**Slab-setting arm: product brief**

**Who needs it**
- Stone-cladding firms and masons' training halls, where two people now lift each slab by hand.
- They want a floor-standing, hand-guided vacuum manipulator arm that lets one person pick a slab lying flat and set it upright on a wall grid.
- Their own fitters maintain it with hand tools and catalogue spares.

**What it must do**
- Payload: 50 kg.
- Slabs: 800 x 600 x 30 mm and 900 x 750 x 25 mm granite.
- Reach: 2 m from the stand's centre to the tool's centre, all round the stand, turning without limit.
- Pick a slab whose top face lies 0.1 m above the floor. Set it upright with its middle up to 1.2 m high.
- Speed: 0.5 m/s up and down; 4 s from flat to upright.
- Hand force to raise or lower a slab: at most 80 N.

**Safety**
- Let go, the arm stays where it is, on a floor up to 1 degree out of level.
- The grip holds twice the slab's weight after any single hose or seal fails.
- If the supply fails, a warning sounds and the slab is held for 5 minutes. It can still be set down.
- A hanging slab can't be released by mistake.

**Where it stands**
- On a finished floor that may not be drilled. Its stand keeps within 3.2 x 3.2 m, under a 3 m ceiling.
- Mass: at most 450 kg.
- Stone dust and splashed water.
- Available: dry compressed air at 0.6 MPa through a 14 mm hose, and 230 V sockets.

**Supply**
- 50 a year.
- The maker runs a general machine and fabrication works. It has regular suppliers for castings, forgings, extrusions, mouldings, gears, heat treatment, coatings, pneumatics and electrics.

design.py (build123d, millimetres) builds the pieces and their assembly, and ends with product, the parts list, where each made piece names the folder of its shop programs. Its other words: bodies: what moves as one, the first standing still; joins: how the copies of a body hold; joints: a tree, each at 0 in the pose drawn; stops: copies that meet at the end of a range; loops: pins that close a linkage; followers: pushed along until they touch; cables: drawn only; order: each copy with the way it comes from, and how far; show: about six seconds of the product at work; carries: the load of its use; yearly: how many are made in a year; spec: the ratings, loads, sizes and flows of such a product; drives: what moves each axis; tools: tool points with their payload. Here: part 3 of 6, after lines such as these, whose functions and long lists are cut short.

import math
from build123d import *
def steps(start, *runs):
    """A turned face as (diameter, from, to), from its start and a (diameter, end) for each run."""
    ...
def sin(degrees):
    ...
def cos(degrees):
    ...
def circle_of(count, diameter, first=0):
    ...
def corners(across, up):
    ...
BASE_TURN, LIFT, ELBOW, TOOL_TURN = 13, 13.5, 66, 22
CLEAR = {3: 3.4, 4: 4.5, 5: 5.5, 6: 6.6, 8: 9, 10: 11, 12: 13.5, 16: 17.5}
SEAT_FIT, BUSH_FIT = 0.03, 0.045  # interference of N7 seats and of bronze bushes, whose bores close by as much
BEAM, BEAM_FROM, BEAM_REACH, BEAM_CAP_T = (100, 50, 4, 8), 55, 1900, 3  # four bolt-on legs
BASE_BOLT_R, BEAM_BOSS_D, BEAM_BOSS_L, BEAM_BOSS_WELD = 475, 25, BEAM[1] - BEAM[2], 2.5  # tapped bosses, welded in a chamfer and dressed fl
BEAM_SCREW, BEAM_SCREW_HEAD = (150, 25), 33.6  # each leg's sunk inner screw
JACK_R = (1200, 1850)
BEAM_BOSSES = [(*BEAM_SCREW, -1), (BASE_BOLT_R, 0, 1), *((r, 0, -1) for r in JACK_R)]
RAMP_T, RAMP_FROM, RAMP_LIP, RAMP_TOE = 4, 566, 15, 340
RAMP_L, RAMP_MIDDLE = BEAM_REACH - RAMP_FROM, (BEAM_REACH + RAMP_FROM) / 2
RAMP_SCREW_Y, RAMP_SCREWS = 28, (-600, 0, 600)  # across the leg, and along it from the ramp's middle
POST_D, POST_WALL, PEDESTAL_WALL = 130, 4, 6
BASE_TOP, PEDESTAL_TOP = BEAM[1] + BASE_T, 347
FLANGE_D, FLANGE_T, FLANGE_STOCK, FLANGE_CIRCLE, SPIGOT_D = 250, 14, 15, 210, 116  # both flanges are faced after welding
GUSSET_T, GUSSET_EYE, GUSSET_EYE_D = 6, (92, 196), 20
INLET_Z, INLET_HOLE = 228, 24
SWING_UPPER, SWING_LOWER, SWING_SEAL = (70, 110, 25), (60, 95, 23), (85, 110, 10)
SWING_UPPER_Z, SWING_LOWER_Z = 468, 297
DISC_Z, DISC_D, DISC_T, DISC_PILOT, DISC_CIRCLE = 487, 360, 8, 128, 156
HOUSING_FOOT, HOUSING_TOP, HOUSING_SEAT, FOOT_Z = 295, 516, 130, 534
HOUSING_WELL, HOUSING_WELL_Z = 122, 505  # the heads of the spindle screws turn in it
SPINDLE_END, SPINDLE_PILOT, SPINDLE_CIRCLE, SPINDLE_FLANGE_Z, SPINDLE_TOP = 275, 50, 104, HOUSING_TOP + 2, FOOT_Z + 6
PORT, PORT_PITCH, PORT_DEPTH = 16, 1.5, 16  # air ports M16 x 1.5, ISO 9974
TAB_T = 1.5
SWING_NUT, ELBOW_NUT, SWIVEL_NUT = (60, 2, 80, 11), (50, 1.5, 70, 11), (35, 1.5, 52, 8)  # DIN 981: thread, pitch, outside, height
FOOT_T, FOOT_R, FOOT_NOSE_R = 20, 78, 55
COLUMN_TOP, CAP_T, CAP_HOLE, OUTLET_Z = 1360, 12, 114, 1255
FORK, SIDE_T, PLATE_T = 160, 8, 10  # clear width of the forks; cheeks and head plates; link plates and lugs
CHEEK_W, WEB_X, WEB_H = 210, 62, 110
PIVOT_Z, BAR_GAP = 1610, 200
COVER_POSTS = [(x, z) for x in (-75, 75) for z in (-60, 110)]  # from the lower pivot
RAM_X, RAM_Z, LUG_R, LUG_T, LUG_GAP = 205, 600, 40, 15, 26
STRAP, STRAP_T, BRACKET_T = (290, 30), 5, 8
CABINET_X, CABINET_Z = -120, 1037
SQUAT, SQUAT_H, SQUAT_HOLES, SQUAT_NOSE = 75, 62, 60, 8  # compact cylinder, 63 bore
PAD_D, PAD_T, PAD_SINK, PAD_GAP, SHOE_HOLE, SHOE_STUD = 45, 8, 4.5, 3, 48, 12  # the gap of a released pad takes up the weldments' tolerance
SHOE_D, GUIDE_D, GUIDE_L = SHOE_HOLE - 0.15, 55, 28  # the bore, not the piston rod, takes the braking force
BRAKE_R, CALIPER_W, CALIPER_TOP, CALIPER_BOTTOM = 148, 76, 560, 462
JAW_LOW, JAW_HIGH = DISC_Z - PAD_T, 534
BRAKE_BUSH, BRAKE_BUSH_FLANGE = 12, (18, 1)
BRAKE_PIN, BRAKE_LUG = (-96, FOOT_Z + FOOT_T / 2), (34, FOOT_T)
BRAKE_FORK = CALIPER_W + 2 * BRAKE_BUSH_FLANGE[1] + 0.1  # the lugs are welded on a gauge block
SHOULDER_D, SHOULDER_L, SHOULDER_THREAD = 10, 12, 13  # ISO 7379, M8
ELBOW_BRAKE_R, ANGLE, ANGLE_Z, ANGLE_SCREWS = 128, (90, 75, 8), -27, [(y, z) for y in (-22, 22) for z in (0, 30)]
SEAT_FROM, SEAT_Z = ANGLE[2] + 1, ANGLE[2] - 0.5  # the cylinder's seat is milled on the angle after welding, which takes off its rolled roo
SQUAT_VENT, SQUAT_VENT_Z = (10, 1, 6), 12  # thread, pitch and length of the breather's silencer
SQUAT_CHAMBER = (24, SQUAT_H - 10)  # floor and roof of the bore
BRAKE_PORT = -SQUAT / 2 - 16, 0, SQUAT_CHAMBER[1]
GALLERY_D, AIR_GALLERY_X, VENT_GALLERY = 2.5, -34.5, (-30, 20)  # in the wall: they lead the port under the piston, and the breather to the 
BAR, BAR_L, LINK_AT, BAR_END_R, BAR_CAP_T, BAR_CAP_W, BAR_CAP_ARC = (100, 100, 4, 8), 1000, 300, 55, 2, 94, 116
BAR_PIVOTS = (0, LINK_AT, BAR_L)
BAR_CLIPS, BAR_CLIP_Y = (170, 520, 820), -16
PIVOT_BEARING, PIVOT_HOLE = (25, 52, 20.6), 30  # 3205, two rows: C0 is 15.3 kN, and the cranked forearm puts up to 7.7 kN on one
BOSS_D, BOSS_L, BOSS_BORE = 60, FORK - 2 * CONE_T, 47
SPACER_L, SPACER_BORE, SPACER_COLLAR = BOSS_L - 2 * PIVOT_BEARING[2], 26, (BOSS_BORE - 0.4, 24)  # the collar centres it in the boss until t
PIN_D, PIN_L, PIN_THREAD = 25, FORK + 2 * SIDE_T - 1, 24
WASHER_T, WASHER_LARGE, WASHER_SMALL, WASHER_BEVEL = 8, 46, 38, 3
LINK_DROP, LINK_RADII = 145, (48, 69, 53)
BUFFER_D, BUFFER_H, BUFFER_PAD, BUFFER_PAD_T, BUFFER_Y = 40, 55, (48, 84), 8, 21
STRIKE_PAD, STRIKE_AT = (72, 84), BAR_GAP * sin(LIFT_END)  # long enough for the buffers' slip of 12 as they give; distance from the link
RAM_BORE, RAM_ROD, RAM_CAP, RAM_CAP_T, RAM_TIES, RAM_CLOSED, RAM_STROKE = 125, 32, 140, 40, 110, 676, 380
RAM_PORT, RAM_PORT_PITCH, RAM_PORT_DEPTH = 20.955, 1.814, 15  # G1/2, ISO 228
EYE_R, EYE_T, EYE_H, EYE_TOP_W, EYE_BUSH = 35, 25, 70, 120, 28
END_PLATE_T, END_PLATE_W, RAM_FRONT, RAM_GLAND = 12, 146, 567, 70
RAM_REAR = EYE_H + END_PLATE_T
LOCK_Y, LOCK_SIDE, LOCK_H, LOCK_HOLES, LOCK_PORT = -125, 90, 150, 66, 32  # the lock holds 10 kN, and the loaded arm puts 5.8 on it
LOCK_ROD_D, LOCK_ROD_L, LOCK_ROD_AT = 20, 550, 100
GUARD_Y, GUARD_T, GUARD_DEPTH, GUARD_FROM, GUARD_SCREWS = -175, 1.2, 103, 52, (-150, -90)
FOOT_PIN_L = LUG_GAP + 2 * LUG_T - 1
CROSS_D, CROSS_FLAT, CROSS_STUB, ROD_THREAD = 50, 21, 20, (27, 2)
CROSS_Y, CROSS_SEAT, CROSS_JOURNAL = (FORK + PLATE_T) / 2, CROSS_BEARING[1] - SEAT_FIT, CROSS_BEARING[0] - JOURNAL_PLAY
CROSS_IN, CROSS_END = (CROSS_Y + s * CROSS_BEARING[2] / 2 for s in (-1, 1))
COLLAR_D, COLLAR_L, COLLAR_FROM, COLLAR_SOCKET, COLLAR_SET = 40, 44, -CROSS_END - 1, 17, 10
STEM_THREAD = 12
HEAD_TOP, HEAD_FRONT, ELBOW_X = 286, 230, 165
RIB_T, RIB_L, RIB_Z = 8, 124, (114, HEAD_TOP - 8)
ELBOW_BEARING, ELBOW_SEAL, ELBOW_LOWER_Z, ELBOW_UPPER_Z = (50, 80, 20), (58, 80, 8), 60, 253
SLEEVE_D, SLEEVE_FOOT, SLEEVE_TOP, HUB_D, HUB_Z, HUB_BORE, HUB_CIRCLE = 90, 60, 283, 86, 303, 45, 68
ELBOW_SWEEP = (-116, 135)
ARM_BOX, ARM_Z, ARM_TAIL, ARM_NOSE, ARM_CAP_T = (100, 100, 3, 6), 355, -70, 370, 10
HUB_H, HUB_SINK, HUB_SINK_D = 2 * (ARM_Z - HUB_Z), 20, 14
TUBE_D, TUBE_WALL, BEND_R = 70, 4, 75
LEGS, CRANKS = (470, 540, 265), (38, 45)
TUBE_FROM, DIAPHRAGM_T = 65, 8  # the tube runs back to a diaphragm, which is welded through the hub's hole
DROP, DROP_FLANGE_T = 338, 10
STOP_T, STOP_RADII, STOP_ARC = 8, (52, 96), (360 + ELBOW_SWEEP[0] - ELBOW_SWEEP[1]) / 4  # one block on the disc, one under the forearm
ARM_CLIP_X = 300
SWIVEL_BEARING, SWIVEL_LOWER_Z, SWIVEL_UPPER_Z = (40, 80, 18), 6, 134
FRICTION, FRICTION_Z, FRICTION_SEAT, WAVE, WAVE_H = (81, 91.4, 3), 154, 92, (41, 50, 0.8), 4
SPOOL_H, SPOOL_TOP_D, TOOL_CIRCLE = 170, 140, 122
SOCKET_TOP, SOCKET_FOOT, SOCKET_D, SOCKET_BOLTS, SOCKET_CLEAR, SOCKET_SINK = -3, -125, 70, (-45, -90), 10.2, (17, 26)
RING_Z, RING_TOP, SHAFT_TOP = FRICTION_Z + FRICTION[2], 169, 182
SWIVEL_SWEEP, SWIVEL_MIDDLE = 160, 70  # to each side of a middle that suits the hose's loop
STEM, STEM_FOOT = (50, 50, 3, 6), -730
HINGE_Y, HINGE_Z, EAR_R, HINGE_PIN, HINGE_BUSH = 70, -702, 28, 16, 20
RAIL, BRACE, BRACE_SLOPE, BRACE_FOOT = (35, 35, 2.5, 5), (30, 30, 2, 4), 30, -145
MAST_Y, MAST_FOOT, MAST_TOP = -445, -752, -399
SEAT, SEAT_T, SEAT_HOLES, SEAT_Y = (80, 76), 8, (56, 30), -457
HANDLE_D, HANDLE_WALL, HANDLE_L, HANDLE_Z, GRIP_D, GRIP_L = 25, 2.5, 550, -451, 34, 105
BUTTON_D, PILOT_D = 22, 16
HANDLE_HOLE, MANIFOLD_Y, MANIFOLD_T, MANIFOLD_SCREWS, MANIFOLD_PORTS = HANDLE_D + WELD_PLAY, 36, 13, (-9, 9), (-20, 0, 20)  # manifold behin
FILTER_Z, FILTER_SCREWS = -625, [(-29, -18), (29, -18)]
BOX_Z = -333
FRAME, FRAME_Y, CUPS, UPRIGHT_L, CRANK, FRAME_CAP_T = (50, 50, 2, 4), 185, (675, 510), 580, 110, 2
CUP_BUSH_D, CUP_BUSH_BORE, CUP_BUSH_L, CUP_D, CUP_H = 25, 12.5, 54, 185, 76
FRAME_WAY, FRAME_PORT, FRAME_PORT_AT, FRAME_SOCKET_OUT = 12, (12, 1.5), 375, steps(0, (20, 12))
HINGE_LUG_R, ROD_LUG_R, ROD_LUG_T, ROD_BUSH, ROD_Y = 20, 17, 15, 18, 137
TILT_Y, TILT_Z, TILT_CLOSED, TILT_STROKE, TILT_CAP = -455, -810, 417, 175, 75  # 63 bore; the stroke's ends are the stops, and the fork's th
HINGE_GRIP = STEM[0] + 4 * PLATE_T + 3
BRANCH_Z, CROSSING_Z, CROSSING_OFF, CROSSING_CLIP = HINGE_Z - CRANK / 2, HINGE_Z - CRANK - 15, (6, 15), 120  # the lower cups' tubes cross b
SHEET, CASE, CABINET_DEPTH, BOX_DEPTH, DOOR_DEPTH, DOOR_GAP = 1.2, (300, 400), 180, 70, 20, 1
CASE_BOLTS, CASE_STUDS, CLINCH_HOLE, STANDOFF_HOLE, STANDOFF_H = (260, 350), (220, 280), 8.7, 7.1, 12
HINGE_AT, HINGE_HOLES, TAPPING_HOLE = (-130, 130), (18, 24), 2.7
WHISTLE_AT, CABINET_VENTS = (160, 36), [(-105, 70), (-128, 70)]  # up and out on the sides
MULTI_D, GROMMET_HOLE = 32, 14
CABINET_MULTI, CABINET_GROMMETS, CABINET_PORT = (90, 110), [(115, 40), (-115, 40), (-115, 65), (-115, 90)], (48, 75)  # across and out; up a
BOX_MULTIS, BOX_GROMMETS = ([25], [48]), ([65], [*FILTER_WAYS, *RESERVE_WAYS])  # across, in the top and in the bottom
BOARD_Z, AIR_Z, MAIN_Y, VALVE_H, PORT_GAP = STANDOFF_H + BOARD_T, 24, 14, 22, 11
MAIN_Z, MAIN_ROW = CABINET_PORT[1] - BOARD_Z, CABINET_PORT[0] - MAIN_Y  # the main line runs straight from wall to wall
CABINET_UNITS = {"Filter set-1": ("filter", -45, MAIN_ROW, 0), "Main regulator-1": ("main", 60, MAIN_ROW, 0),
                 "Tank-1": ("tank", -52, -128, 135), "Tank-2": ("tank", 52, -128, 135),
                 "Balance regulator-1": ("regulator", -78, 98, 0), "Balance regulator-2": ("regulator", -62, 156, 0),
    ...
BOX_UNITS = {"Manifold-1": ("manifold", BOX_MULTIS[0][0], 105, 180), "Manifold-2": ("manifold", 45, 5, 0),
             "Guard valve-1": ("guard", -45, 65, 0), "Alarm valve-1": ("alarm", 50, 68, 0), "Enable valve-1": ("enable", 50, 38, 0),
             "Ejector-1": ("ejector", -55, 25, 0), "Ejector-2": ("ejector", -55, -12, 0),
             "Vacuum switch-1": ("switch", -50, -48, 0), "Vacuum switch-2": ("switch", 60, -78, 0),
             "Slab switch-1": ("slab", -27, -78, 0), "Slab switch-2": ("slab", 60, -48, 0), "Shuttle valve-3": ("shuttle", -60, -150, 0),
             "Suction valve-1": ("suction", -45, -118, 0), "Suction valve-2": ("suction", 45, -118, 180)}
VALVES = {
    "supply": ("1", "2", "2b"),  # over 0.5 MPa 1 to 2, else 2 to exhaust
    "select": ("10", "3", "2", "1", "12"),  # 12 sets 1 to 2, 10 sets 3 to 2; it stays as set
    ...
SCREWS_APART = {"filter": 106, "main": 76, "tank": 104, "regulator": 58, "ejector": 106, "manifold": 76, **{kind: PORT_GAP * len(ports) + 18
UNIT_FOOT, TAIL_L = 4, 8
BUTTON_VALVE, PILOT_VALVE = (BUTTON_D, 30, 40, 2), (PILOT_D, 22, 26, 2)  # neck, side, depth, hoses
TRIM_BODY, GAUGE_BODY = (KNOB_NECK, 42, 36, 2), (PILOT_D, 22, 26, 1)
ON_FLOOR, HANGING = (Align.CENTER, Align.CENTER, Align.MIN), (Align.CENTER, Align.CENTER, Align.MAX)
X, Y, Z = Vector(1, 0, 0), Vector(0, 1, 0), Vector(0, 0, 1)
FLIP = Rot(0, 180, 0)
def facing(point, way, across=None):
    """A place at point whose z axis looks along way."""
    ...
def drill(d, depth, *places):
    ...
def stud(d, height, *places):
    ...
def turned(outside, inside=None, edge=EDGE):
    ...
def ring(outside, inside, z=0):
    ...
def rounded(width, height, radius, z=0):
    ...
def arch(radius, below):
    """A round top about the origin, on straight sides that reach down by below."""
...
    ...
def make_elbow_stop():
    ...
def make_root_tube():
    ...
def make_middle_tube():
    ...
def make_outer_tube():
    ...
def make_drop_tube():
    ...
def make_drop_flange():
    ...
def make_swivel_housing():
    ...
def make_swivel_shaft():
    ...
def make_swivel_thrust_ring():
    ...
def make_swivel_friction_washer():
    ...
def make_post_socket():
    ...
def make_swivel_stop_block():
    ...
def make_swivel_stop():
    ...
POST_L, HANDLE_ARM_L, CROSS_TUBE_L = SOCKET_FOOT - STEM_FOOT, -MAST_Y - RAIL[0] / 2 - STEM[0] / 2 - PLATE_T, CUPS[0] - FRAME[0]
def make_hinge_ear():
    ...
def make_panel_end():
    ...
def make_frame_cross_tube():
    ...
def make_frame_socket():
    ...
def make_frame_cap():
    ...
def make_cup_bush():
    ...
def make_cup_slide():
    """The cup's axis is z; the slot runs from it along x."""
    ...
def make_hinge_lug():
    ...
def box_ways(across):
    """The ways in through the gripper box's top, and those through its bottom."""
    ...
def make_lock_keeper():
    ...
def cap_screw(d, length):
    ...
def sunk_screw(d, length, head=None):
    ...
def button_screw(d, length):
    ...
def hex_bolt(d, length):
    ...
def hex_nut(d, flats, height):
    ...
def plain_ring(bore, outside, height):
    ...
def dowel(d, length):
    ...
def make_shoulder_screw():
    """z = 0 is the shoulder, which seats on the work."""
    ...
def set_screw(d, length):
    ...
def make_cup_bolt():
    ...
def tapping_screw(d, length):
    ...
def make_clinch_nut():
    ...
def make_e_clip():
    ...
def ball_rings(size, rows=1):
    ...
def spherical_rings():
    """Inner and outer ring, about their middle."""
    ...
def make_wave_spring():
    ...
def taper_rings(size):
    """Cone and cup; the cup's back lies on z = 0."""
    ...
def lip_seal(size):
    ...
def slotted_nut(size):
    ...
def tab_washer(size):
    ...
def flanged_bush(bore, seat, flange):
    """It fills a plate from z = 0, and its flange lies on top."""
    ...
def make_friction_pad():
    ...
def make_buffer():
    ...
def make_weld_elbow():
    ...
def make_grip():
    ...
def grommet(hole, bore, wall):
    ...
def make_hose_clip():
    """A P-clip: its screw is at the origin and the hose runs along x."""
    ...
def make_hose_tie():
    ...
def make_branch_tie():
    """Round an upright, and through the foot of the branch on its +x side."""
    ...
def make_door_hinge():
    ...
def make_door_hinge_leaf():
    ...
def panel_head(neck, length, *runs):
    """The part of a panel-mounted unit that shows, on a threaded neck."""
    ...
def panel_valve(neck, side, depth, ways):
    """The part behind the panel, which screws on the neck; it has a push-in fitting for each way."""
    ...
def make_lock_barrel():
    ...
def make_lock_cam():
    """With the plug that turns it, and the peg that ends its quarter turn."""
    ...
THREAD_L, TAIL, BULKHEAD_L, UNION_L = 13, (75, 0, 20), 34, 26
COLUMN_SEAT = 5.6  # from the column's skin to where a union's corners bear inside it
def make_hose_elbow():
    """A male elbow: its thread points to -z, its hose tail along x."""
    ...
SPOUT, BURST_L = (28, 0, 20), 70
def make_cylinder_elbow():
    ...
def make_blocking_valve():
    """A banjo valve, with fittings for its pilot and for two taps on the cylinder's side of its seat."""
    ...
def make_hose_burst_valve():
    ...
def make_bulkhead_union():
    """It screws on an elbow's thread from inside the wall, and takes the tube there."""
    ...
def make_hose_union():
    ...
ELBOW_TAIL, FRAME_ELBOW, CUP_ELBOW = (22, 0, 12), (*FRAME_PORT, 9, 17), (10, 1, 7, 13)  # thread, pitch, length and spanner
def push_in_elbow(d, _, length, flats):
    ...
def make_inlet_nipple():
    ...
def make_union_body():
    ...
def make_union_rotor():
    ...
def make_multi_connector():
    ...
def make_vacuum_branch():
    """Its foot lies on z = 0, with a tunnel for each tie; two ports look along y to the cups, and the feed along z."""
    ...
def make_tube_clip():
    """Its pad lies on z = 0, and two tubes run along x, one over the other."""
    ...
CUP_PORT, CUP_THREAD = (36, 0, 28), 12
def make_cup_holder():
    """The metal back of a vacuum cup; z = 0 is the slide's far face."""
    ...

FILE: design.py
def make_cup_rubber():
    with BuildPart() as p:
        with BuildSketch(Plane.XZ):
            with BuildLine():
                Polyline((66, 35), (58, 35), (58, 37), (34, 37), (34, 40), (60, 40), (60, 46), (6, 46), (6, 60), (70, 60), (CUP_D / 2 - 3, CUP_H), (CUP_D / 2, CUP_H), (CUP_D / 2, CUP_H - 3), (80, 56))
                ThreePointArc((80, 56), (76, 42), (66, 35))
            make_face()
        revolve(axis=Axis.Z)
    return p.part


# ---- Cylinders
BREATHER = facing((-SQUAT / 2, 0, SQUAT_VENT_Z), -X, Y)


def make_brake_cylinder():
    floor, roof = SQUAT_CHAMBER
    air = [BRAKE_PORT, (AIR_GALLERY_X, 0, roof), (AIR_GALLERY_X, 0, floor), (AIR_GALLERY_X / 2, 0, floor)]
    vent = [(VENT_GALLERY[0], 0, SQUAT_VENT_Z), (*VENT_GALLERY, SQUAT_VENT_Z), (*VENT_GALLERY, roof), (0, VENT_GALLERY[1], roof)]
    with BuildPart() as p:
        extrude(rounded(SQUAT, SQUAT, 7), SQUAT_H)
        for way in (X, Y, -Y):  # sensor grooves
            with Locations(facing(way * SQUAT / 2 + Z * SQUAT_H / 2, way, Z)), GridLocations(1, 32, 1, 2):
                Box(SQUAT_H, 5, 3, align=HANGING, mode=Mode.SUBTRACT)
        drill(63, roof - floor, (0, 0, roof))
        drill(20.1, floor, (0, 0, floor))
        drill(CLEAR[6], SQUAT_H, *((x, y, SQUAT_H) for x, y in corners(SQUAT_HOLES, SQUAT_HOLES)))
        stud(13, 16, facing((-SQUAT / 2, 0, roof), -X))
        stud(16, 10, (0, 0, SQUAT_H))  # cap of the spring's chamber
        drill(SQUAT_VENT[0], SQUAT_VENT[2] + 2, BREATHER)
        for gallery in (air, vent):
            for start, end in zip(gallery, gallery[1:]):
                leg = Vector(end) - Vector(start)
                drill(GALLERY_D, leg.length + GALLERY_D, facing(Vector(end) + leg.normalized() * GALLERY_D / 2, leg))
    return p.part


def make_brake_silencer():
    with BuildPart() as p:
        Cylinder(SQUAT_VENT[0] / 2, SQUAT_VENT[2], align=HANGING)
        extrude(hexagon(13), 4)
        with Locations((0, 0, 4)):
            Cone(5.5, 4, 11, align=ON_FLOOR)
    return p.part


def make_brake_piston():
    with BuildPart() as p:
        revolve(turned(steps(-SQUAT_NOSE, (20, SQUAT_H - 28), (62.9, SQUAT_H - 10))), Axis.Z)
        drill(10, SHOE_STUD + 4, facing((0, 0, -SQUAT_NOSE), -Z))
    return p.part


RAM_BARREL_L = RAM_FRONT - RAM_REAR - 2 * RAM_CAP_T


def ram_cap(port_way):
    extrude(rounded(RAM_CAP, RAM_CAP, 8), RAM_CAP_T)
    drill(12.4, RAM_CAP_T, *((x, y, RAM_CAP_T) for x, y in corners(RAM_TIES, RAM_TIES)))
    drill(RAM_PORT, RAM_PORT_DEPTH, facing((0, RAM_CAP / 2, RAM_CAP_T / 2), Y))
    drill(10, 36, facing((0, RAM_CAP / 2, RAM_CAP_T / 2), Y))
    drill(10, RAM_CAP_T / 2 + 5, facing((0, 40, RAM_CAP_T / 2 * (1 + port_way)), Z * port_way))
    stud(12, 3, facing((RAM_CAP / 2, 0, RAM_CAP_T / 2), X))  # cushion needle


def make_lift_cylinder_rear_cap():
    with BuildPart() as p:
        ram_cap(1)
    return p.part


def make_lift_cylinder_front_cap():
    with BuildPart() as p:
        ram_cap(-1)
        stud(RAM_GLAND, RAM_CAP_T + 26)
        stud(50, RAM_CAP_T + 38)
        Hole(RAM_ROD / 2 + 0.05)
    return p.part


def make_lift_cylinder_barrel():
    return plain_ring(RAM_BORE, RAM_BORE + 8, RAM_BARREL_L)


TIE_OVER = END_PLATE_T + 13


def make_lift_cylinder_tie_rod():
    return dowel(12, RAM_FRONT - RAM_REAR + 2 * TIE_OVER)


def make_lift_piston_rod():
    """z = 0 is the axis of the cross shaft."""
    piston = RAM_REAR + RAM_CAP_T - RAM_CLOSED
    with BuildPart() as p:
        revolve(turned(steps(piston, (RAM_BORE - 0.1, piston + RAM_BARREL_L - RAM_STROKE), (RAM_ROD, -CROSS_FLAT), (ROD_THREAD[0], 17)), edge=1), Axis.Z)
    return p.part


def make_silencer():
    with BuildPart() as p:
        revolve(turned(steps(1 - THREAD_L, (PORT, 0), (26, 90)), edge=1), Axis.Z)
        drill(10, 30, facing((0, 0, 1 - THREAD_L), -Z))
        for z in (34, 52, 70):
            extrude(ring(26, 22, z), 6, mode=Mode.SUBTRACT)
    return p.part


def make_rod_lock():
    with BuildPart() as p:
        extrude(rounded(LOCK_SIDE, LOCK_SIDE, 5), -LOCK_H)
        Hole(LOCK_ROD_D / 2 + 0.1)
        drill(8, 16, *((x, y, 0) for x, y in corners(LOCK_HOLES, LOCK_HOLES)))
        stud(12, 14, facing((0, LOCK_PORT, -LOCK_H), -Z))
    return p.part


TILT_REAR, TILT_FRONT, TILT_CAP_T, CLEVIS_W, CLEVIS_GAP, FORK_W, FORK_L = 32, 303, 32, 60, 32, 32, 64


def make_tilt_cylinder_rear_cap():
    """With its clevis; the pin lies along y at the origin."""
    with BuildPart() as p:
        extrude(Plane.XZ * Rot(0, 0, 180) * arch(15, TILT_REAR), CLEVIS_W / 2, both=True)
        Box(TILT_CAP, CLEVIS_GAP + 0.4, 2 * TILT_REAR, mode=Mode.SUBTRACT)
        drill(HINGE_PIN, CLEVIS_W, facing((0, CLEVIS_W / 2, 0), Y))
        extrude(rounded(TILT_CAP, TILT_CAP, 6, TILT_REAR), TILT_CAP_T)
        stud(18, 22, facing((0, -TILT_CAP / 2, TILT_REAR + TILT_CAP_T / 2), -Y))  # exhaust throttle with pilot check valve
        stud(8, 26, facing((0, -TILT_CAP / 2, TILT_REAR + TILT_CAP_T / 2), -Y))  # its bleed screw
    return p.part


def make_tilt_cylinder_barrel():
    with BuildPart() as p:
        extrude(rounded(TILT_CAP - 3, TILT_CAP - 3, 9, TILT_REAR + TILT_CAP_T), TILT_FRONT - TILT_REAR - 2 * TILT_CAP_T)
        Hole(63 / 2, TILT_FRONT)
        extrude(rounded(TILT_CAP, TILT_CAP, 6, TILT_FRONT), -TILT_CAP_T)
        stud(40, 20, (0, 0, TILT_FRONT))
        stud(18, 22, facing((0, -TILT_CAP / 2, TILT_FRONT - TILT_CAP_T / 2), -Y))
        stud(8, 26, facing((0, -TILT_CAP / 2, TILT_FRONT - TILT_CAP_T / 2), -Y))
        Hole(20.1 / 2, 2 * TILT_FRONT)
    return p.part


def make_tilt_piston_rod():
    """With its fork; the pin lies along y at the origin."""
    piston, inside = TILT_REAR + TILT_CAP_T - TILT_CLOSED, TILT_FRONT - TILT_REAR - 2 * TILT_CAP_T
    with BuildPart() as p:
        extrude(Plane.XZ * arch(15, FORK_L - 14), FORK_W / 2, both=True)
        Box(FORK_W, ROD_LUG_T + 1, FORK_L, mode=Mode.SUBTRACT)
        drill(HINGE_PIN, FORK_W, facing((0, FORK_W / 2, 0), Y))
        revolve(turned(steps(piston, (62.9, piston + inside - TILT_STROKE), (20, -FORK_L), (26, 14 - FORK_L))), Axis.Z)
        extrude(hexagon(24, -FORK_L), -8)
    return p.part


EYE_BASE_T = 8


def make_eye_bracket():
    """z = 0 is its seat; the eye hangs under it."""
    drop = MAST_FOOT - SEAT_T - TILT_Z
    with BuildPart() as p:
        extrude(rounded(SEAT_HOLES[0] + 16, SEAT_HOLES[1] + 16, 4), -EYE_BASE_T)
        eye = Plane((0, TILT_Y - SEAT_Y, -drop), x_dir=-Y, z_dir=X)
        extrude(eye * arch(16, drop - EYE_BASE_T), CLEVIS_GAP / 2, both=True)
        drill(HINGE_PIN + 0.01, CLEVIS_GAP, eye.offset(CLEVIS_GAP / 2).location)
        drill(CLEAR[6], EYE_BASE_T, *((x, y, 0) for x, y in corners(*SEAT_HOLES)))
    return p.part


# ---- Air units in the cabinets; each stands on z = 0 on a foot with two screw holes
def foot(kind):
    extrude(rounded(SCREWS_APART[kind] + 12, 16, 3), UNIT_FOOT)
    drill(CLEAR[4], UNIT_FOOT, *((x, y, UNIT_FOOT) for x, y in unit_screws([(kind, 0, 0, 0)])))


def block(width, height, depth, x=0, y=0, z=0):
    with Locations((x, y, z)):
        Box(width, height, depth, align=ON_FLOOR)


def row(z, *names, x=0, y=0):
    """Ports side by side on a unit's top."""
    return {name: ((x + PORT_GAP * (k - (len(names) - 1) / 2), y, z + TAIL_L), Z) for k, name in enumerate(names)}


TANK_WAY = X.rotate(Axis.Z, -45)  # the tank's fittings leave its screws free
DRAIN_DROP, DRAIN_AT, DRAIN_L = 38, 160, 22  # the tanks lie on their sides, with the drain cock at the bottom of the end that faces the door
# Each port is the mouth of a push-in fitting, and the way that it looks; a manifold's spare outlets are plugged
PORTS = {
    "filter": {"in": ((-52, MAIN_Y, MAIN_Z), -X), "out": ((52, MAIN_Y, MAIN_Z), X), **row(MAIN_Z + 28, "a", "b", "c", x=-22, y=MAIN_Y + 10), **row(MAIN_Z + 28, "d", "e", x=-22, y=MAIN_Y - 10)},
    "main": {"in": ((-37, MAIN_Y, MAIN_Z), -X), "out": ((37, MAIN_Y, MAIN_Z), X), **row(MAIN_Z + 46, "pilot", y=MAIN_Y)},
    "regulator": {"in": ((-15, -15, 48), Z), "out": ((15, 15, 48), Z)},
    "tank": {name: (TANK_WAY * 53 + Z * z, TANK_WAY) for name, z in (("in", 150), ("out", 125))},
    "ejector": {**row(VALVE_H, "1", x=-36), **row(VALVE_H, "vacuum", "vacuum b", x=30)},
    "manifold": {"in": ((0, -17, AIR_Z), -Y), **row(AIR_Z + 8, "a", "b", "c", "d", "e")},
    **{kind: row(VALVE_H, *ports) for kind, ports in VALVES.items()},
}


def fittings(kind):
    for name, (mouth, way) in PORTS[kind].items():
        stud(15 if way.X and kind != "tank" else 10, 10, facing(mouth, -way))


def make_filter_set():
    with BuildPart() as p:
        foot("filter")
        block(60, 16, MAIN_Z - 28)
        block(94, 44, 56, y=MAIN_Y, z=MAIN_Z - 28)
        stud(42, 94, *(facing((x, MAIN_Y, MAIN_Z), -Y) for x in (-24, 24)))  # bowls of filter and mist separator
        stud(36, 70, facing((24, MAIN_Y, MAIN_Z), Y))
        stud(38, 42, (24, MAIN_Y, MAIN_Z))
        fittings("filter")
    return p.part


def make_precision_regulator():
    with BuildPart() as p:
        foot("regulator")
        block(42, 42, 40)
        stud(26, 66)
        stud(12, 78)
        stud(26, 10, (0, 0, 78))
        fittings("regulator")
    return p.part


def make_main_regulator():
    with BuildPart() as p:
        foot("main")
        block(40, 16, MAIN_Z - 26)
        block(64, 60, 52, y=MAIN_Y, z=MAIN_Z - 26)
        stud(58, 46, (0, MAIN_Y, MAIN_Z))
        fittings("main")
    return p.part


def air_valve(kind, height=VALVE_H):
    with BuildPart() as p:
        foot(kind)
        block(SCREWS_APART[kind] - 16, 18, height)
        fittings(kind)
        if kind not in ("manifold", "shuttle", "select"):
            stud(9, 12, facing((0, 0, height / 2), -Y))  # silencer
    return p.part


def make_air_tank():
    with BuildPart() as p:
        stud(90, 174)
        fillet(p.edges().sort_by(Axis.Z)[-1], 12)
        foot("tank")
        fittings("tank")
        stud(10, DRAIN_L, Z * DRAIN_AT - TANK_WAY * DRAIN_DROP)  # drain cock
    return p.part


def make_ejector():
    with BuildPart() as p:
        foot("ejector")
        block(90, 26, VALVE_H)
        stud(18, VALVE_H + 12, (-8, 0, 0))  # silencer
        fittings("ejector")
    return p.part


# ---- Frames of the links, as they stand
FRONT, SIDE = Plane.XZ.location, Plane.YZ.location
BASE = Rot(0, 0, BASE_TURN)
CROSS = Rot(0, 0, BASE_TURN + 45)
BARS = [Pos(0, 0, PIVOT_Z + rise) * Rot(0, -LIFT, 0) for rise in (0, BAR_GAP)]
LINK, HEAD_AT = (Pos(s * cos(LIFT), 0, PIVOT_Z + s * sin(LIFT)) for s in (LINK_AT, BAR_L))
PIVOTS = [Pos(s * cos(LIFT), 0, PIVOT_Z + s * sin(LIFT) + rise) for s in BAR_PIVOTS for rise in (0, BAR_GAP)]
RAM_PIN, CROSS_PIN = Vector(RAM_X, 0, RAM_Z), LINK.position - Z * LINK_DROP
RAM = facing(RAM_PIN, CROSS_PIN - RAM_PIN, Y.cross(CROSS_PIN - RAM_PIN))
RAM_OUT = (CROSS_PIN - RAM_PIN).length
ROD = RAM * Pos(0, 0, RAM_OUT)
CROSS_AT = ROD * facing((0, 0, 0), Y, -Z)
ELBOW_AT = HEAD_AT * Pos(ELBOW_X, 0, 0)
ELBOW_TURNED = ELBOW_AT * Rot(0, 0, ELBOW)
ARM = ELBOW_TURNED * Pos(0, 0, ARM_Z)
KNEE = ARM * Pos(LEGS[0], 0, 0) * Rot(0, 0, CRANKS[0])
WRIST = KNEE * Pos(LEGS[1], 0, 0) * Rot(0, 0, CRANKS[1])
DROP_AT = WRIST * Pos(LEGS[2], 0, 0)
REACH_LINE = math.degrees(math.atan2(*tuple(DROP_AT.position - ARM.position)[1::-1]))  # heading from the elbow to the swivel
SPOOL_AT = Pos(DROP_AT.position - Z * (DROP + DROP_FLANGE_T + SPOOL_H))
SPOOL = SPOOL_AT * Rot(0, 0, REACH_LINE)
TOOL = SPOOL_AT * Rot(0, 0, TOOL_TURN)
TOOL_FRONT = TOOL * FRONT
TILT_PIN, ROD_PIN = Vector(0, TILT_Y, TILT_Z), Vector(0, ROD_Y, HINGE_Z - CRANK)
TILT = TOOL * facing(TILT_PIN, ROD_PIN - TILT_PIN, (ROD_PIN - TILT_PIN).cross(X))
TILT_OUT = (ROD_PIN - TILT_PIN).length
TILT_ROD = TILT * Pos(0, 0, TILT_OUT)
COLUMN_BRAKE = Pos(-BRAKE_R, 0, CALIPER_TOP)
ELBOW_BRAKE = ARM * Pos(-ELBOW_BRAKE_R, 0, ANGLE_Z + SEAT_Z)
BRAKES = (COLUMN_BRAKE, ELBOW_BRAKE)
CABINET = facing((CABINET_X, 0, CABINET_Z), -X, -Y)
BOX = TOOL * facing((0, -STEM[0] / 2 - STRAP_T, BOX_Z), -Y, X)
CASES = ((CABINET, CABINET_DEPTH), (BOX, BOX_DEPTH))
DOORS = [place * Pos(0, 0, depth + DOOR_GAP + DOOR_DEPTH) for place, depth in CASES]
BOARDS = [place * Pos(0, 0, BOARD_Z) for place, _ in CASES]
PANEL_AT = TOOL * facing((0, MAST_Y - RAIL[0] / 2 - DOOR_DEPTH - SHEET, HANDLE_Z), -Y, X)
MANIFOLD_AT = (0, MANIFOLD_Y, -SHEET - DOOR_DEPTH - RAIL[1] - SEAT_T)  # from the panel
FILTER_AT = TOOL * facing((0, -STEM[0] / 2 - PLATE_T, FILTER_Z), -Y, X)
CUP_AT = [TOOL * facing((x, FRAME_Y + CUP_BUSH_L / 2, HINGE_Z + z), Y, Z * -math.copysign(1, z)) for x, z in corners(*CUPS)]
HOLDER_AT = [place * Rot(0, 0, math.copysign(90, z)) for place, (_, z) in zip(CUP_AT, corners(*CUPS))]
CUP_ELBOW_AT = [place * facing(CUP_PORT, X, Y * -z) for place, (_, z) in zip(HOLDER_AT, corners(*CUPS))]
BRANCH_AT = [TOOL * facing((s * (CUPS[0] - FRAME[0]) / 2, FRAME_Y, BRANCH_Z), X * -s, Y) for s in (-1, 1)]
FRAME_BACK = FRAME_Y + FRAME[1] / 2
FRAME_PORTS = [TOOL * facing((FRAME_PORT_AT - CROSS_TUBE_L / 2, FRAME_BACK + FRAME_SOCKET_OUT[0][2], HINGE_Z - drop), Y, way) for drop, way in ((0, -Z), (CRANK, Z))]
CLIP_AT = [*(BARS[1] * Pos(x, BAR_CLIP_Y, BAR[1] / 2) for x in BAR_CLIPS), ARM * Pos(ARM_CLIP_X, BAR_CLIP_Y, ARM_BOX[1] / 2)]
# The bundle lies on the forearm tubes, turned so far from their tops to the inside of the crank
TIE_AT = [KNEE * Pos(330, 0, 0) * Rot(-25, 0, 0) * SIDE, WRIST * Pos(130, 0, 0) * SIDE, DROP_AT * facing((0, 0, -215), Z, -Y)]
PORT_AT = [CABINET * facing((s * CASE[0] / 2, *CABINET_PORT), X * s, Y) for s in (1, -1)]
MULTI_AT = [CABINET * facing((CABINET_MULTI[0], CASE[1] / 2, CABINET_MULTI[1]), Y, X), *(BOX * way for way in box_ways(BOX_MULTIS))]
GROMMET_AT = [*(CABINET * facing((x, CASE[1] / 2, z), Y, X) for x, z in CABINET_GROMMETS), *(BOX * way for way in box_ways(BOX_GROMMETS))]
WHISTLE = BOX * facing((-CASE[0] / 2, *WHISTLE_AT), -X, Y)
OUTLET = facing((0, -POST_D / 2, OUTLET_Z), -Y, -X)
BULKHEAD_AT = [OUTLET * Pos(0, 0, -COLUMN_SEAT), *(place * Pos(0, 0, -SHEET) for place in PORT_AT)]
RAM_INLET = RAM * facing((0, RAM_CAP / 2, RAM_REAR + RAM_CAP_T / 2), Y, -X)
RAM_VENT = RAM * facing((0, RAM_CAP / 2, RAM_FRONT - RAM_CAP_T / 2), Y, -Z)
BURST_AT = RAM_INLET * facing(SPOUT, X)
SIDES = (-1, 1)


def beside(side, y):
    """On the face at y of that side of the arm, looking outward."""
    return facing((0, side * y, 0), Y * side, X)


def flat_beside(side, inner, thickness):
    """For a plate that stands in the arm's plane, with its inner face at inner."""
    return Pos(0, -inner if side < 0 else inner + thickness, 0) * FRONT

def unit_places(kind):
    return [board * Pos(x, y) * Rot(0, 0, turn) for board, units in zip(BOARDS, (CABINET_UNITS, BOX_UNITS)) for k, x, y, turn in units.values() if k == kind]


if __name__ == "__main__":
    outrigger, outrigger_cap, outrigger_boss, gusset = make_outrigger(), make_outrigger_cap(), make_outrigger_boss(), make_gusset()
    cheek, cheek_web, cylinder_lug, brake_lug, cabinet_bracket, strap = make_cheek(), make_cheek_web(), make_cylinder_lug(), make_brake_lug(), make_cabinet_bracket(), make_strap()
    cover_face, cover_rim, cover_post = make_cover_face(), make_cover_rim(), make_cover_post()
    bar, bar_cap, bar_boss, pivot_pin, pivot_spacer, pivot_bush = make_bar(), make_bar_cap(), make_bar_boss(), make_pivot_pin(), make_pivot_spacer(), make_pivot_bush()
    large_washer, small_washer, link_plate, head_plate, head_rib = make_large_end_washer(), make_small_end_washer(), make_link_plate(), make_head_plate(), make_head_rib()
    hinge_ear, hinge_lug, cross_tube, frame_cap, cup_bush = make_hinge_ear(), make_hinge_lug(), make_frame_cross_tube(), make_frame_cap(), make_cup_bush()
    keeper, lock_barrel, lock_cam, clinch_nut = make_lock_keeper(), make_lock_barrel(), make_lock_cam(), make_clinch_nut()
    door_hinge, door_leaf, hinge_screw = make_door_hinge(), make_door_hinge_leaf(), tapping_screw(3.5, 9.5)
    swing_upper, swing_lower, elbow_rings = taper_rings(SWING_UPPER), taper_rings(SWING_LOWER), taper_rings(ELBOW_BEARING)
    pivot_rings, cross_rings, swivel_rings = ball_rings(PIVOT_BEARING, 2), spherical_rings(), ball_rings(SWIVEL_BEARING)
    brake_cylinder, brake_piston, pad, buffer, tie_rod = make_brake_cylinder(), make_brake_piston(), make_friction_pad(), make_buffer(), make_lift_cylinder_tie_rod()
    cup_holder, cup_rubber, grip, bush, e_clip, branch = make_cup_holder(), make_cup_rubber(), make_grip(), flanged_bush(HINGE_PIN + 0.06, HINGE_BUSH, (27, 0.9)), make_e_clip(), make_vacuum_branch()
    hose_clip, hose_tie, elbow, multi, hose_grommet = make_hose_clip(), make_hose_tie(), make_hose_elbow(), make_multi_connector(), grommet(GROMMET_HOLE, 9, SHEET)
    regulator, air_manifold, gauge_body = make_precision_regulator(), air_valve("manifold", AIR_Z + 8), panel_valve(*GAUGE_BODY)
    tank, ejector, panel_end, tube_clip = make_air_tank(), make_ejector(), make_panel_end(), make_tube_clip()
    frame_elbow, cup_elbow = push_in_elbow(*FRAME_ELBOW), push_in_elbow(*CUP_ELBOW)
    valves = {kind: air_valve(kind) for kind in VALVES}
    link_bush, cup_slide, frame_socket, cup_bolt, branch_tie = make_link_bush(), make_cup_slide(), make_frame_socket(), make_cup_bolt(), make_branch_tie()
    shoulder_screw, brake_bush = make_shoulder_screw(), flanged_bush(SHOULDER_D + 0.06, BRAKE_BUSH, BRAKE_BUSH_FLANGE)
    beam_screw, jack_screw, slide_screw = sunk_screw(16, 45, BEAM_SCREW_HEAD), set_screw(16, 40), sunk_screw(6, 30)
    red_button, button_valve, pilot_button = panel_head(BUTTON_D, 12, (29, 8), (22, 12), (37, 22)), panel_valve(*BUTTON_VALVE), panel_head(PILOT_D, 12, (26, 5), (17, 9))
    base_bolt, base_washer, flange_screw, disc_screw, spindle_screw = hex_bolt(16, 50), plain_ring(17, 30, 3), sunk_screw(12, 55), sunk_screw(6, 20), cap_screw(10, 35)
    pin_screw, pad_screw, angle_screw, cover_screw = sunk_screw(10, 25), button_screw(5, 12), sunk_screw(8, 20), button_screw(6, 20)
    m6x12, m6x16, m6x70, m6x75 = (cap_screw(6, length) for length in (12, 16, 70, 75))
    m5x10, sheet_screw, hub_screw, tool_bolt = button_screw(5, 10), tapping_screw(4.2, 13), cap_screw(8, 100), hex_bolt(8, 20)
    socket_screw, panel_screw = cap_screw(10, 60), button_screw(4, 10)
    m12_nut, cup_washer, multi_nut = hex_nut(12, 18, 10.8), plain_ring(13, 50, 3), hex_nut(MULTI_D, 38, 6)
    standoff = plain_ring(5, STANDOFF_HOLE, STANDOFF_H)
    legs = [CROSS * Rot(0, 0, a) for a in (0, 90, 180, 270)]
    beams = [leg * SIDE * Pos(0, BEAM[1] / 2, 0) for leg in legs]
    ramp, ramps = make_ramp(), [leg * Pos(RAMP_MIDDLE, 0, 0) * Rot(0, 0, a) for leg in legs for a in (0, 180)]
    base_bolts = [leg * Pos(BASE_BOLT_R, 0, 0) for leg in legs]
    covers = [Pos(0, 0, PIVOT_Z + BAR_GAP) * beside(s, FORK / 2 + SIDE_T) * Rot(0, 0, 90 + 90 * s) for s in SIDES]
    cover_posts = [Pos(x, 0, PIVOT_Z + z) * facing((0, s * FORK / 2, 0), Y * -s) for s in SIDES for x, z in COVER_POSTS]
    bearing_seats = [pivot * beside(s, SPACER_L / 2) for pivot in PIVOTS for s in SIDES]
    bush_lands = [pivot * beside(s, BOSS_L / 2) for pivot in PIVOTS for s in SIDES]
    pin_ends = [*(pivot * beside(s, FORK / 2 + t) for pivot, t in zip(PIVOTS, (SIDE_T, SIDE_T, PLATE_T, PLATE_T, SIDE_T, SIDE_T)) for s in SIDES), *(Pos(RAM_PIN) * beside(s, LUG_GAP / 2 + LUG_T) for s in SIDES), ROD * beside(1, CROSS_END)]
    pads = [COLUMN_BRAKE * Pos(0, 0, -SQUAT_NOSE - PAD_GAP - COLUMN_SHOE_L) * FLIP, ELBOW_BRAKE * Pos(0, 0, -SQUAT_NOSE - PAD_GAP - ELBOW_SHOE_L) * FLIP, Pos(-BRAKE_R, 0, JAW_LOW)]
    elbow_seats = [ELBOW_AT * Pos(0, 0, ELBOW_UPPER_Z), ELBOW_AT * Pos(0, 0, ELBOW_LOWER_Z + ELBOW_BEARING[2]) * FLIP]
    elbow_stops = [ARM * Pos(0, 0, -ARM_BOX[1] / 2 - STOP_T), ELBOW_AT * Rot(0, 0, 180 + sum(ELBOW_SWEEP) / 2 + ELBOW - REACH_LINE) * Pos(0, 0, HEAD_TOP + DISC_T)]
    uprights = [TOOL * Pos(s * CUPS[0] / 2, FRAME_Y, HINGE_Z) * Rot(0, 0, 90 + 90 * s) for s in SIDES]
    hinges = [place * facing((-CASE[0] / 2, y, depth + DOOR_GAP / 2), -X, Z) for place, depth in CASES for y in HINGE_AT]
    pins = [TOOL * facing((HINGE_GRIP / 2, HINGE_Y, HINGE_Z), X, Y), TILT * facing((0, CLEVIS_W / 2, 0), Y, X), TILT_ROD * facing((0, FORK_W / 2, 0), Y, X)]
    along_arm = facing((0, 0, 0), X, Y)

    assembly = Compound(children=[
        *[place * outrigger for place in beams],  # Outrigger
        *[place * Pos(0, 0, BEAM_REACH) * outrigger_cap for place in beams],  # Outrigger cap
        *[leg * facing((x, y, (1 + side) * BEAM[1] / 2), Z * -side) * outrigger_boss for leg in legs for x, y, side in BEAM_BOSSES],  # Outrigger boss
        *[leg * Pos(r, 0, 40) * jack_screw for leg in legs for r in JACK_R],  # Jack screw
        BASE * Pos(0, 0, BEAM[1]) * make_base_plate(),  # Base plate-1
        *[place * Pos(0, 0, BASE_TOP) * base_washer for place in base_bolts],  # Base washer
        *[place * Pos(0, 0, BASE_TOP + 3) * base_bolt for place in base_bolts],  # Base bolt
        *[leg * Pos(*BEAM_SCREW, BASE_TOP) * beam_screw for leg in legs],  # Outrigger screw
        *[place * ramp for place in ramps],  # Ramp
        *[place * Pos(x, RAMP_SCREW_Y, BEAM[1] + RAMP_T) * panel_screw for place in ramps for x in RAMP_SCREWS],  # Ramp screw
        BASE * Pos(0, 0, BASE_TOP) * make_pedestal_tube(),  # Pedestal tube-1
        *[leg * Pos(0, GUSSET_T / 2, BASE_TOP) * FRONT * gusset for leg in legs],  # Gusset
        BASE * Pos(0, 0, PEDESTAL_TOP - FLANGE_T) * make_pedestal_flange(),  # Pedestal flange-1
        BASE * make_column_housing(),  # Column housing-1
        BASE * Pos(0, 0, PEDESTAL_TOP) * make_housing_flange(),  # Housing flange-1
        *[BASE * Pos(x, y, PEDESTAL_TOP + FLANGE_T) * flange_screw for x, y in circle_of(4, FLANGE_CIRCLE)],  # Flange screw
        BASE * Pos(0, 0, DISC_Z) * make_brake_disc(),  # Brake disc-1
        *[BASE * Pos(x, y, DISC_Z + DISC_T) * disc_screw for x, y in circle_of(6, DISC_CIRCLE, 30)],  # Disc screw
        Pos(0, 0, SWING_UPPER_Z) * swing_upper[0],  # Upper swing bearing cone-1
        Pos(0, 0, SWING_UPPER_Z) * swing_upper[1],  # Upper swing bearing cup-1
        Pos(0, 0, SWING_LOWER_Z + SWING_LOWER[2]) * FLIP * swing_lower[0],  # Lower swing bearing cone-1
        Pos(0, 0, SWING_LOWER_Z + SWING_LOWER[2]) * FLIP * swing_lower[1],  # Lower swing bearing cup-1
        Pos(0, 0, HOUSING_WELL_Z - SWING_SEAL[2] - 1) * lip_seal(SWING_SEAL),  # Swing seal-1
        Pos() * make_column_spindle(),  # Column spindle-1
        Pos(0, 0, SWING_LOWER_Z - TAB_T) * tab_washer(SWING_NUT),  # Swing tab washer-1
        Pos(0, 0, SWING_LOWER_Z - TAB_T - SWING_NUT[3]) * slotted_nut(SWING_NUT),  # Swing lock nut-1
        BASE * make_union_body(),  # Rotary union body-1
        Pos() * make_union_rotor(),  # Rotary union rotor-1
        BASE * facing((POST_D / 2, 0, INLET_Z), X) * grommet(INLET_HOLE, 0.97 * PORT, PEDESTAL_WALL + 1.5),  # Inlet grommet-1
        BASE * facing((0, 0, INLET_Z), X) * make_inlet_nipple(),  # Inlet nipple-1
        Pos(0, 0, SPINDLE_TOP) * make_hose_union(),  # Spindle hose union-1
        Pos(0, 0, FOOT_Z) * make_column_foot(),  # Column foot-1
        *[Pos(x, y, SPINDLE_FLANGE_Z) * FLIP * spindle_screw for x, y in circle_of(8, SPINDLE_CIRCLE, 22.5)],  # Spindle screw
        Pos(0, 0, FOOT_Z + FOOT_T) * make_column_tube(),  # Column tube-1
        Pos(0, 0, COLUMN_TOP) * make_column_cap(),  # Column cap-1
        *[Pos(0, 0, PIVOT_Z) * flat_beside(s, FORK / 2, SIDE_T) * cheek for s in SIDES],  # Cheek
        *[facing((s * WEB_X, 0, COLUMN_TOP + CAP_T + WEB_H / 2), X * s, Y) * cheek_web for s in SIDES],  # Cheek web
        *[Pos(RAM_PIN) * flat_beside(s, LUG_GAP / 2, LUG_T) * cylinder_lug for s in SIDES],  # Cylinder lug
        *[Pos(BRAKE_PIN[0], 0, BRAKE_PIN[1]) * flat_beside(s, BRAKE_FORK / 2, PLATE_T) * brake_lug for s in SIDES],  # Brake lug
        *[Pos(BRAKE_PIN[0], 0, BRAKE_PIN[1]) * beside(s, BRAKE_FORK / 2 + PLATE_T) * FLIP * brake_bush for s in SIDES],  # Caliper bush
        *[Pos(0, 0, CABINET_Z + s * CASE_BOLTS[1] / 2 - BRACKET_T / 2) * cabinet_bracket for s in SIDES],  # Cabinet bracket
        *[CABINET * Pos(0, s * CASE_BOLTS[1] / 2, -STRAP_T) * strap for s in SIDES],  # Cabinet strap
        *[place * Pos(0, 0, COVER_RIM) * cover_face for place in covers],  # Cover face
        *[place * cover_rim for place in covers],  # Cover rim
        *[place * Pos(0, 0, -SIDE_T - COVER_RIM) * cover_post for place in cover_posts],  # Cover post
        *[place * cover_screw for place in cover_posts],  # Cover screw
        Pos() * make_caliper(),  # Caliper-1
        *[Pos(BRAKE_PIN[0], 0, BRAKE_PIN[1]) * beside(s, CALIPER_W / 2) * shoulder_screw for s in SIDES],  # Caliper screw
        *[place * brake_cylinder for place in BRAKES],  # Brake cylinder
        *[place * Pos(0, 0, -PAD_GAP) * brake_piston for place in BRAKES],  # Brake piston
        *[place * BREATHER * make_brake_silencer() for place in BRAKES],  # Brake silencer
        *[COLUMN_BRAKE * Pos(x, y, SQUAT_H) * m6x75 for x, y in corners(SQUAT_HOLES, SQUAT_HOLES)],  # Brake screw
        *[ELBOW_BRAKE * Pos(x, y, SQUAT_H) * m6x70 for x, y in corners(SQUAT_HOLES, SQUAT_HOLES)],  # Elbow brake screw
        pads[0] * FLIP * make_column_brake_shoe(),  # Column brake shoe-1
        pads[1] * FLIP * make_elbow_brake_shoe(),  # Elbow brake shoe-1
        *[place * pad for place in pads],  # Brake pad
        *[place * Pos(0, 0, PAD_T - PAD_SINK) * pad_screw for place in pads],  # Pad screw
        *[place * bar for place in BARS],  # Bar
        *[place * Pos(x, 0, 0) * Rot(0, a, 0) * FRONT * bar_cap for place in BARS for x, a in ((0, 180), (BAR_L, 0))],  # Bar cap
        *[pivot * Pos(0, BOSS_L / 2, 0) * FRONT * bar_boss for pivot in PIVOTS],  # Bar boss
        BARS[0] * Pos(LINK_AT, 0, BAR[1] / 2) * make_buffer_pad(),  # Buffer pad-1
        *[BARS[1] * Pos(LINK_AT - s * STRIKE_AT, 0, -BAR[1] / 2 - BUFFER_PAD_T) * make_strike_pad() for s in SIDES],  # Strike pad
        *[BARS[0] * Pos(LINK_AT, s * BUFFER_Y, BAR[1] / 2 + BUFFER_PAD_T) * buffer for s in SIDES],  # Buffer
        *[place * pivot_rings[0] for place in bearing_seats],  # Pivot bearing inner ring
        *[place * pivot_rings[1] for place in bearing_seats],  # Pivot bearing outer ring
        *[place * pivot_bush for place in bush_lands[:6] + bush_lands[8:]],  # Pivot bush
        *[place * link_bush for place in bush_lands[6:8]],  # Link bush
        *[pivot * Pos(0, SPACER_L / 2, 0) * FRONT * pivot_spacer for pivot in PIVOTS],  # Pivot spacer
        *[pivot * Pos(0, PIN_L / 2, 0) * FRONT * pivot_pin for pivot in PIVOTS],  # Pivot pin
        *[place * small_washer for place in pin_ends[:8] + pin_ends[12:]],  # Small end washer
        *[place * large_washer for place in pin_ends[8:12]],  # Large end washer
        *[place * Pos(0, 0, WASHER_T) * pin_screw for place in pin_ends],  # Pin screw
        *[LINK * flat_beside(s, FORK / 2, PLATE_T) * link_plate for s in SIDES],  # Link plate
        *[Pos(CROSS_PIN) * beside(s, CROSS_Y) * cross_rings[0] for s in SIDES],  # Cross bearing inner ring
        *[Pos(CROSS_PIN) * beside(s, CROSS_Y) * cross_rings[1] for s in SIDES],  # Cross bearing outer ring
        CROSS_AT * make_cross_shaft(),  # Cross shaft-1
        ROD * facing((0, COLLAR_FROM, 0), -Y, -Z) * make_lock_rod_collar(),  # Lock rod collar-1
        ROD * Pos(0, COLLAR_FROM - COLLAR_SET, CROSS_JOURNAL / 2 + 6) * set_screw(6, 6),  # Collar set screw-1
        ROD * Pos(0, LOCK_Y, 0) * FLIP * make_lock_rod_stem(),  # Lock rod stem-1
        ROD * Pos(0, LOCK_Y, -LOCK_ROD_AT) * hex_nut(STEM_THREAD, 18, 6),  # Lock rod nut-1
        ROD * Pos(0, LOCK_Y, -LOCK_ROD_AT - LOCK_ROD_L) * make_lock_rod(),  # Lock rod-1
        ROD * make_lift_piston_rod(),  # Lift piston rod-1
        RAM * Pos(0, EYE_T / 2, 0) * FRONT * make_cylinder_eye(),  # Cylinder eye-1
        RAM * Pos(0, EYE_T / 2, 0) * FRONT * plain_ring(PIN_D + 0.04 + BUSH_FIT, EYE_BUSH + BUSH_FIT, EYE_T),  # Eye bush-1
        Pos(RAM_PIN) * Pos(0, FOOT_PIN_L / 2, 0) * FRONT * make_foot_pin(),  # Foot pin-1
        RAM * Pos(0, 0, EYE_H) * make_cylinder_foot_plate(),  # Cylinder foot plate-1
        RAM * Pos(0, 0, RAM_FRONT) * make_cylinder_head_plate(),  # Cylinder head plate-1
        RAM * Pos(0, 0, RAM_REAR) * make_lift_cylinder_rear_cap(),  # Lift cylinder rear cap-1
        RAM * Pos(0, 0, RAM_REAR + RAM_CAP_T) * make_lift_cylinder_barrel(),  # Lift cylinder barrel-1
        RAM * Pos(0, 0, RAM_FRONT - RAM_CAP_T) * make_lift_cylinder_front_cap(),  # Lift cylinder front cap-1
        *[RAM * Pos(x, y, RAM_REAR - TIE_OVER) * tie_rod for x, y in corners(RAM_TIES, RAM_TIES)],  # Lift cylinder tie rod
        *[RAM * Pos(x, y, z) * m12_nut for z in (EYE_H - 10.8, RAM_FRONT + END_PLATE_T) for x, y in corners(RAM_TIES, RAM_TIES)],  # Tie rod nut
        RAM * Pos(0, LOCK_Y, RAM_FRONT) * make_rod_lock(),  # Rod lock-1
        *[RAM * Pos(x, y, RAM_FRONT) * shoulder_screw for x, y in LOCK_SCREWS],  # Rod lock screw
        RAM * facing((0, GUARD_Y, GUARD_FROM + GUARD_L / 2), Y, -X) * make_guard(),  # Guard-1
        *[RAM * Pos(0, 0, z) * hole * Pos(0, 0, GUARD_T) * m5x10 for z in (EYE_H, RAM_FRONT) for hole in GUARD_HOLES],  # Guard screw
        *[place * elbow for place in (OUTLET, *PORT_AT)],  # Hose elbow
        *[place * make_bulkhead_union() for place in BULKHEAD_AT],  # Bulkhead union
        RAM_INLET * make_blocking_valve(),  # Blocking valve-1
        BURST_AT * make_hose_burst_valve(),  # Hose-burst valve-1
        RAM_VENT * make_cylinder_elbow(),  # Cylinder elbow-1
        RAM_VENT * facing(SPOUT, X) * make_silencer(),  # Silencer-1
        *[HEAD_AT * flat_beside(s, FORK / 2, SIDE_T) * head_plate for s in SIDES],  # Head plate
        *[ELBOW_AT * Pos(0, 0, z) * head_rib for z in RIB_Z],  # Head rib
        ELBOW_AT * make_elbow_sleeve(),  # Elbow sleeve-1
        ELBOW_AT * Pos(0, 0, HEAD_TOP) * make_elbow_disc(),  # Elbow disc-1
        *[place * elbow_rings[0] for place in elbow_seats],  # Elbow bearing cone
        *[place * elbow_rings[1] for place in elbow_seats],  # Elbow bearing cup
        ELBOW_AT * Pos(0, 0, SLEEVE_TOP - ELBOW_SEAL[2] - 1) * lip_seal(ELBOW_SEAL),  # Elbow seal-1
        ELBOW_TURNED * make_elbow_spindle(),  # Elbow spindle-1
        ELBOW_TURNED * Pos(0, 0, ELBOW_LOWER_Z - TAB_T) * tab_washer(ELBOW_NUT),  # Elbow tab washer-1
        ELBOW_TURNED * Pos(0, 0, ELBOW_LOWER_Z - TAB_T - ELBOW_NUT[3]) * slotted_nut(ELBOW_NUT),  # Elbow lock nut-1
        ARM * make_forearm_box(),  # Forearm box-1
        ARM * Pos(0, 0, -HUB_H / 2) * make_forearm_hub(),  # Forearm hub-1
        *[ARM * Pos(x, y, HUB_H / 2 - HUB_SINK) * hub_screw for x, y in circle_of(8, HUB_CIRCLE, 22.5)],  # Hub screw
        ARM * Pos(ARM_TAIL - ARM_CAP_T, 0, 0) * SIDE * make_tail_cap(),  # Tail cap-1
        ARM * Pos(ARM_NOSE, 0, 0) * SIDE * make_nose_cap(),  # Nose cap-1
        ARM * Pos(TUBE_FROM + DIAPHRAGM_T / 2, 0, 0) * SIDE * make_forearm_diaphragm(),  # Forearm diaphragm-1
        *[place * make_elbow_stop() for place in elbow_stops],  # Elbow stop
        ARM * Pos(TUBE_FROM, 0, 0) * along_arm * make_root_tube(),  # Root tube-1
        KNEE * along_arm * make_middle_tube(),  # Middle tube-1
        WRIST * along_arm * make_outer_tube(),  # Outer tube-1
        DROP_AT * Pos(-BEND_R, 0, -BEND_R) * FRONT * make_weld_elbow(),  # Weld elbow-1
        DROP_AT * Pos(0, 0, -DROP) * make_drop_tube(),  # Drop tube-1
        SPOOL * Pos(0, 0, SPOOL_H) * make_drop_flange(),  # Drop flange-1
        ARM * facing((ARM_TAIL - ARM_CAP_T, 0, ANGLE_Z), Y, -X) * make_brake_bracket(),  # Brake bracket-1
        ELBOW_BRAKE * Pos(0, 0, -1 - GUIDE_L) * make_shoe_guide(),  # Shoe guide-1
        *[ARM * facing((ARM_TAIL - ARM_CAP_T - ANGLE[2], y, z), -X) * angle_screw for y, z in ANGLE_SCREWS],  # Bracket screw
        SPOOL * make_swivel_housing(),  # Swivel housing-1
        *[SPOOL * Pos(x, y, SPOOL_H + DROP_FLANGE_T) * Rot(0, 0, a + 30) * tool_bolt for (x, y), a in zip(circle_of(6, TOOL_CIRCLE, 30), range(30, 360, 60))],  # Tool flange bolt
        SPOOL * Rot(0, 0, 180 + SWIVEL_MIDDLE) * Pos(0, 0, -STOP_T) * make_swivel_stop_block(),  # Swivel stop block-1
        *[TOOL * Pos(0, 0, z) * swivel_rings[0] for z in (SWIVEL_LOWER_Z, SWIVEL_UPPER_Z)],  # Swivel bearing inner ring
        *[TOOL * Pos(0, 0, z) * swivel_rings[1] for z in (SWIVEL_LOWER_Z, SWIVEL_UPPER_Z)],  # Swivel bearing outer ring
        SPOOL * Pos(0, 0, FRICTION_Z) * make_swivel_friction_washer(),  # Swivel friction washer-1
        TOOL * make_swivel_thrust_ring(),  # Swivel thrust ring-1
        TOOL * Pos(0, 0, SWIVEL_LOWER_Z - WAVE_H) * make_wave_spring(),  # Swivel wave spring-1
        TOOL * make_swivel_shaft(),  # Swivel shaft-1
        TOOL * Pos(0, 0, RING_TOP) * tab_washer(SWIVEL_NUT),  # Swivel tab washer-1
        TOOL * Pos(0, 0, RING_TOP + TAB_T) * slotted_nut(SWIVEL_NUT),  # Swivel lock nut-1
        TOOL * make_post_socket(),  # Post socket-1
        *[TOOL * facing((-SOCKET_SINK[1], 0, z), -X) * socket_screw for z in SOCKET_BOLTS],  # Socket screw
        TOOL * Rot(0, 0, 90) * Pos(0, 0, SOCKET_TOP - STOP_T) * make_swivel_stop(),  # Swivel stop-1
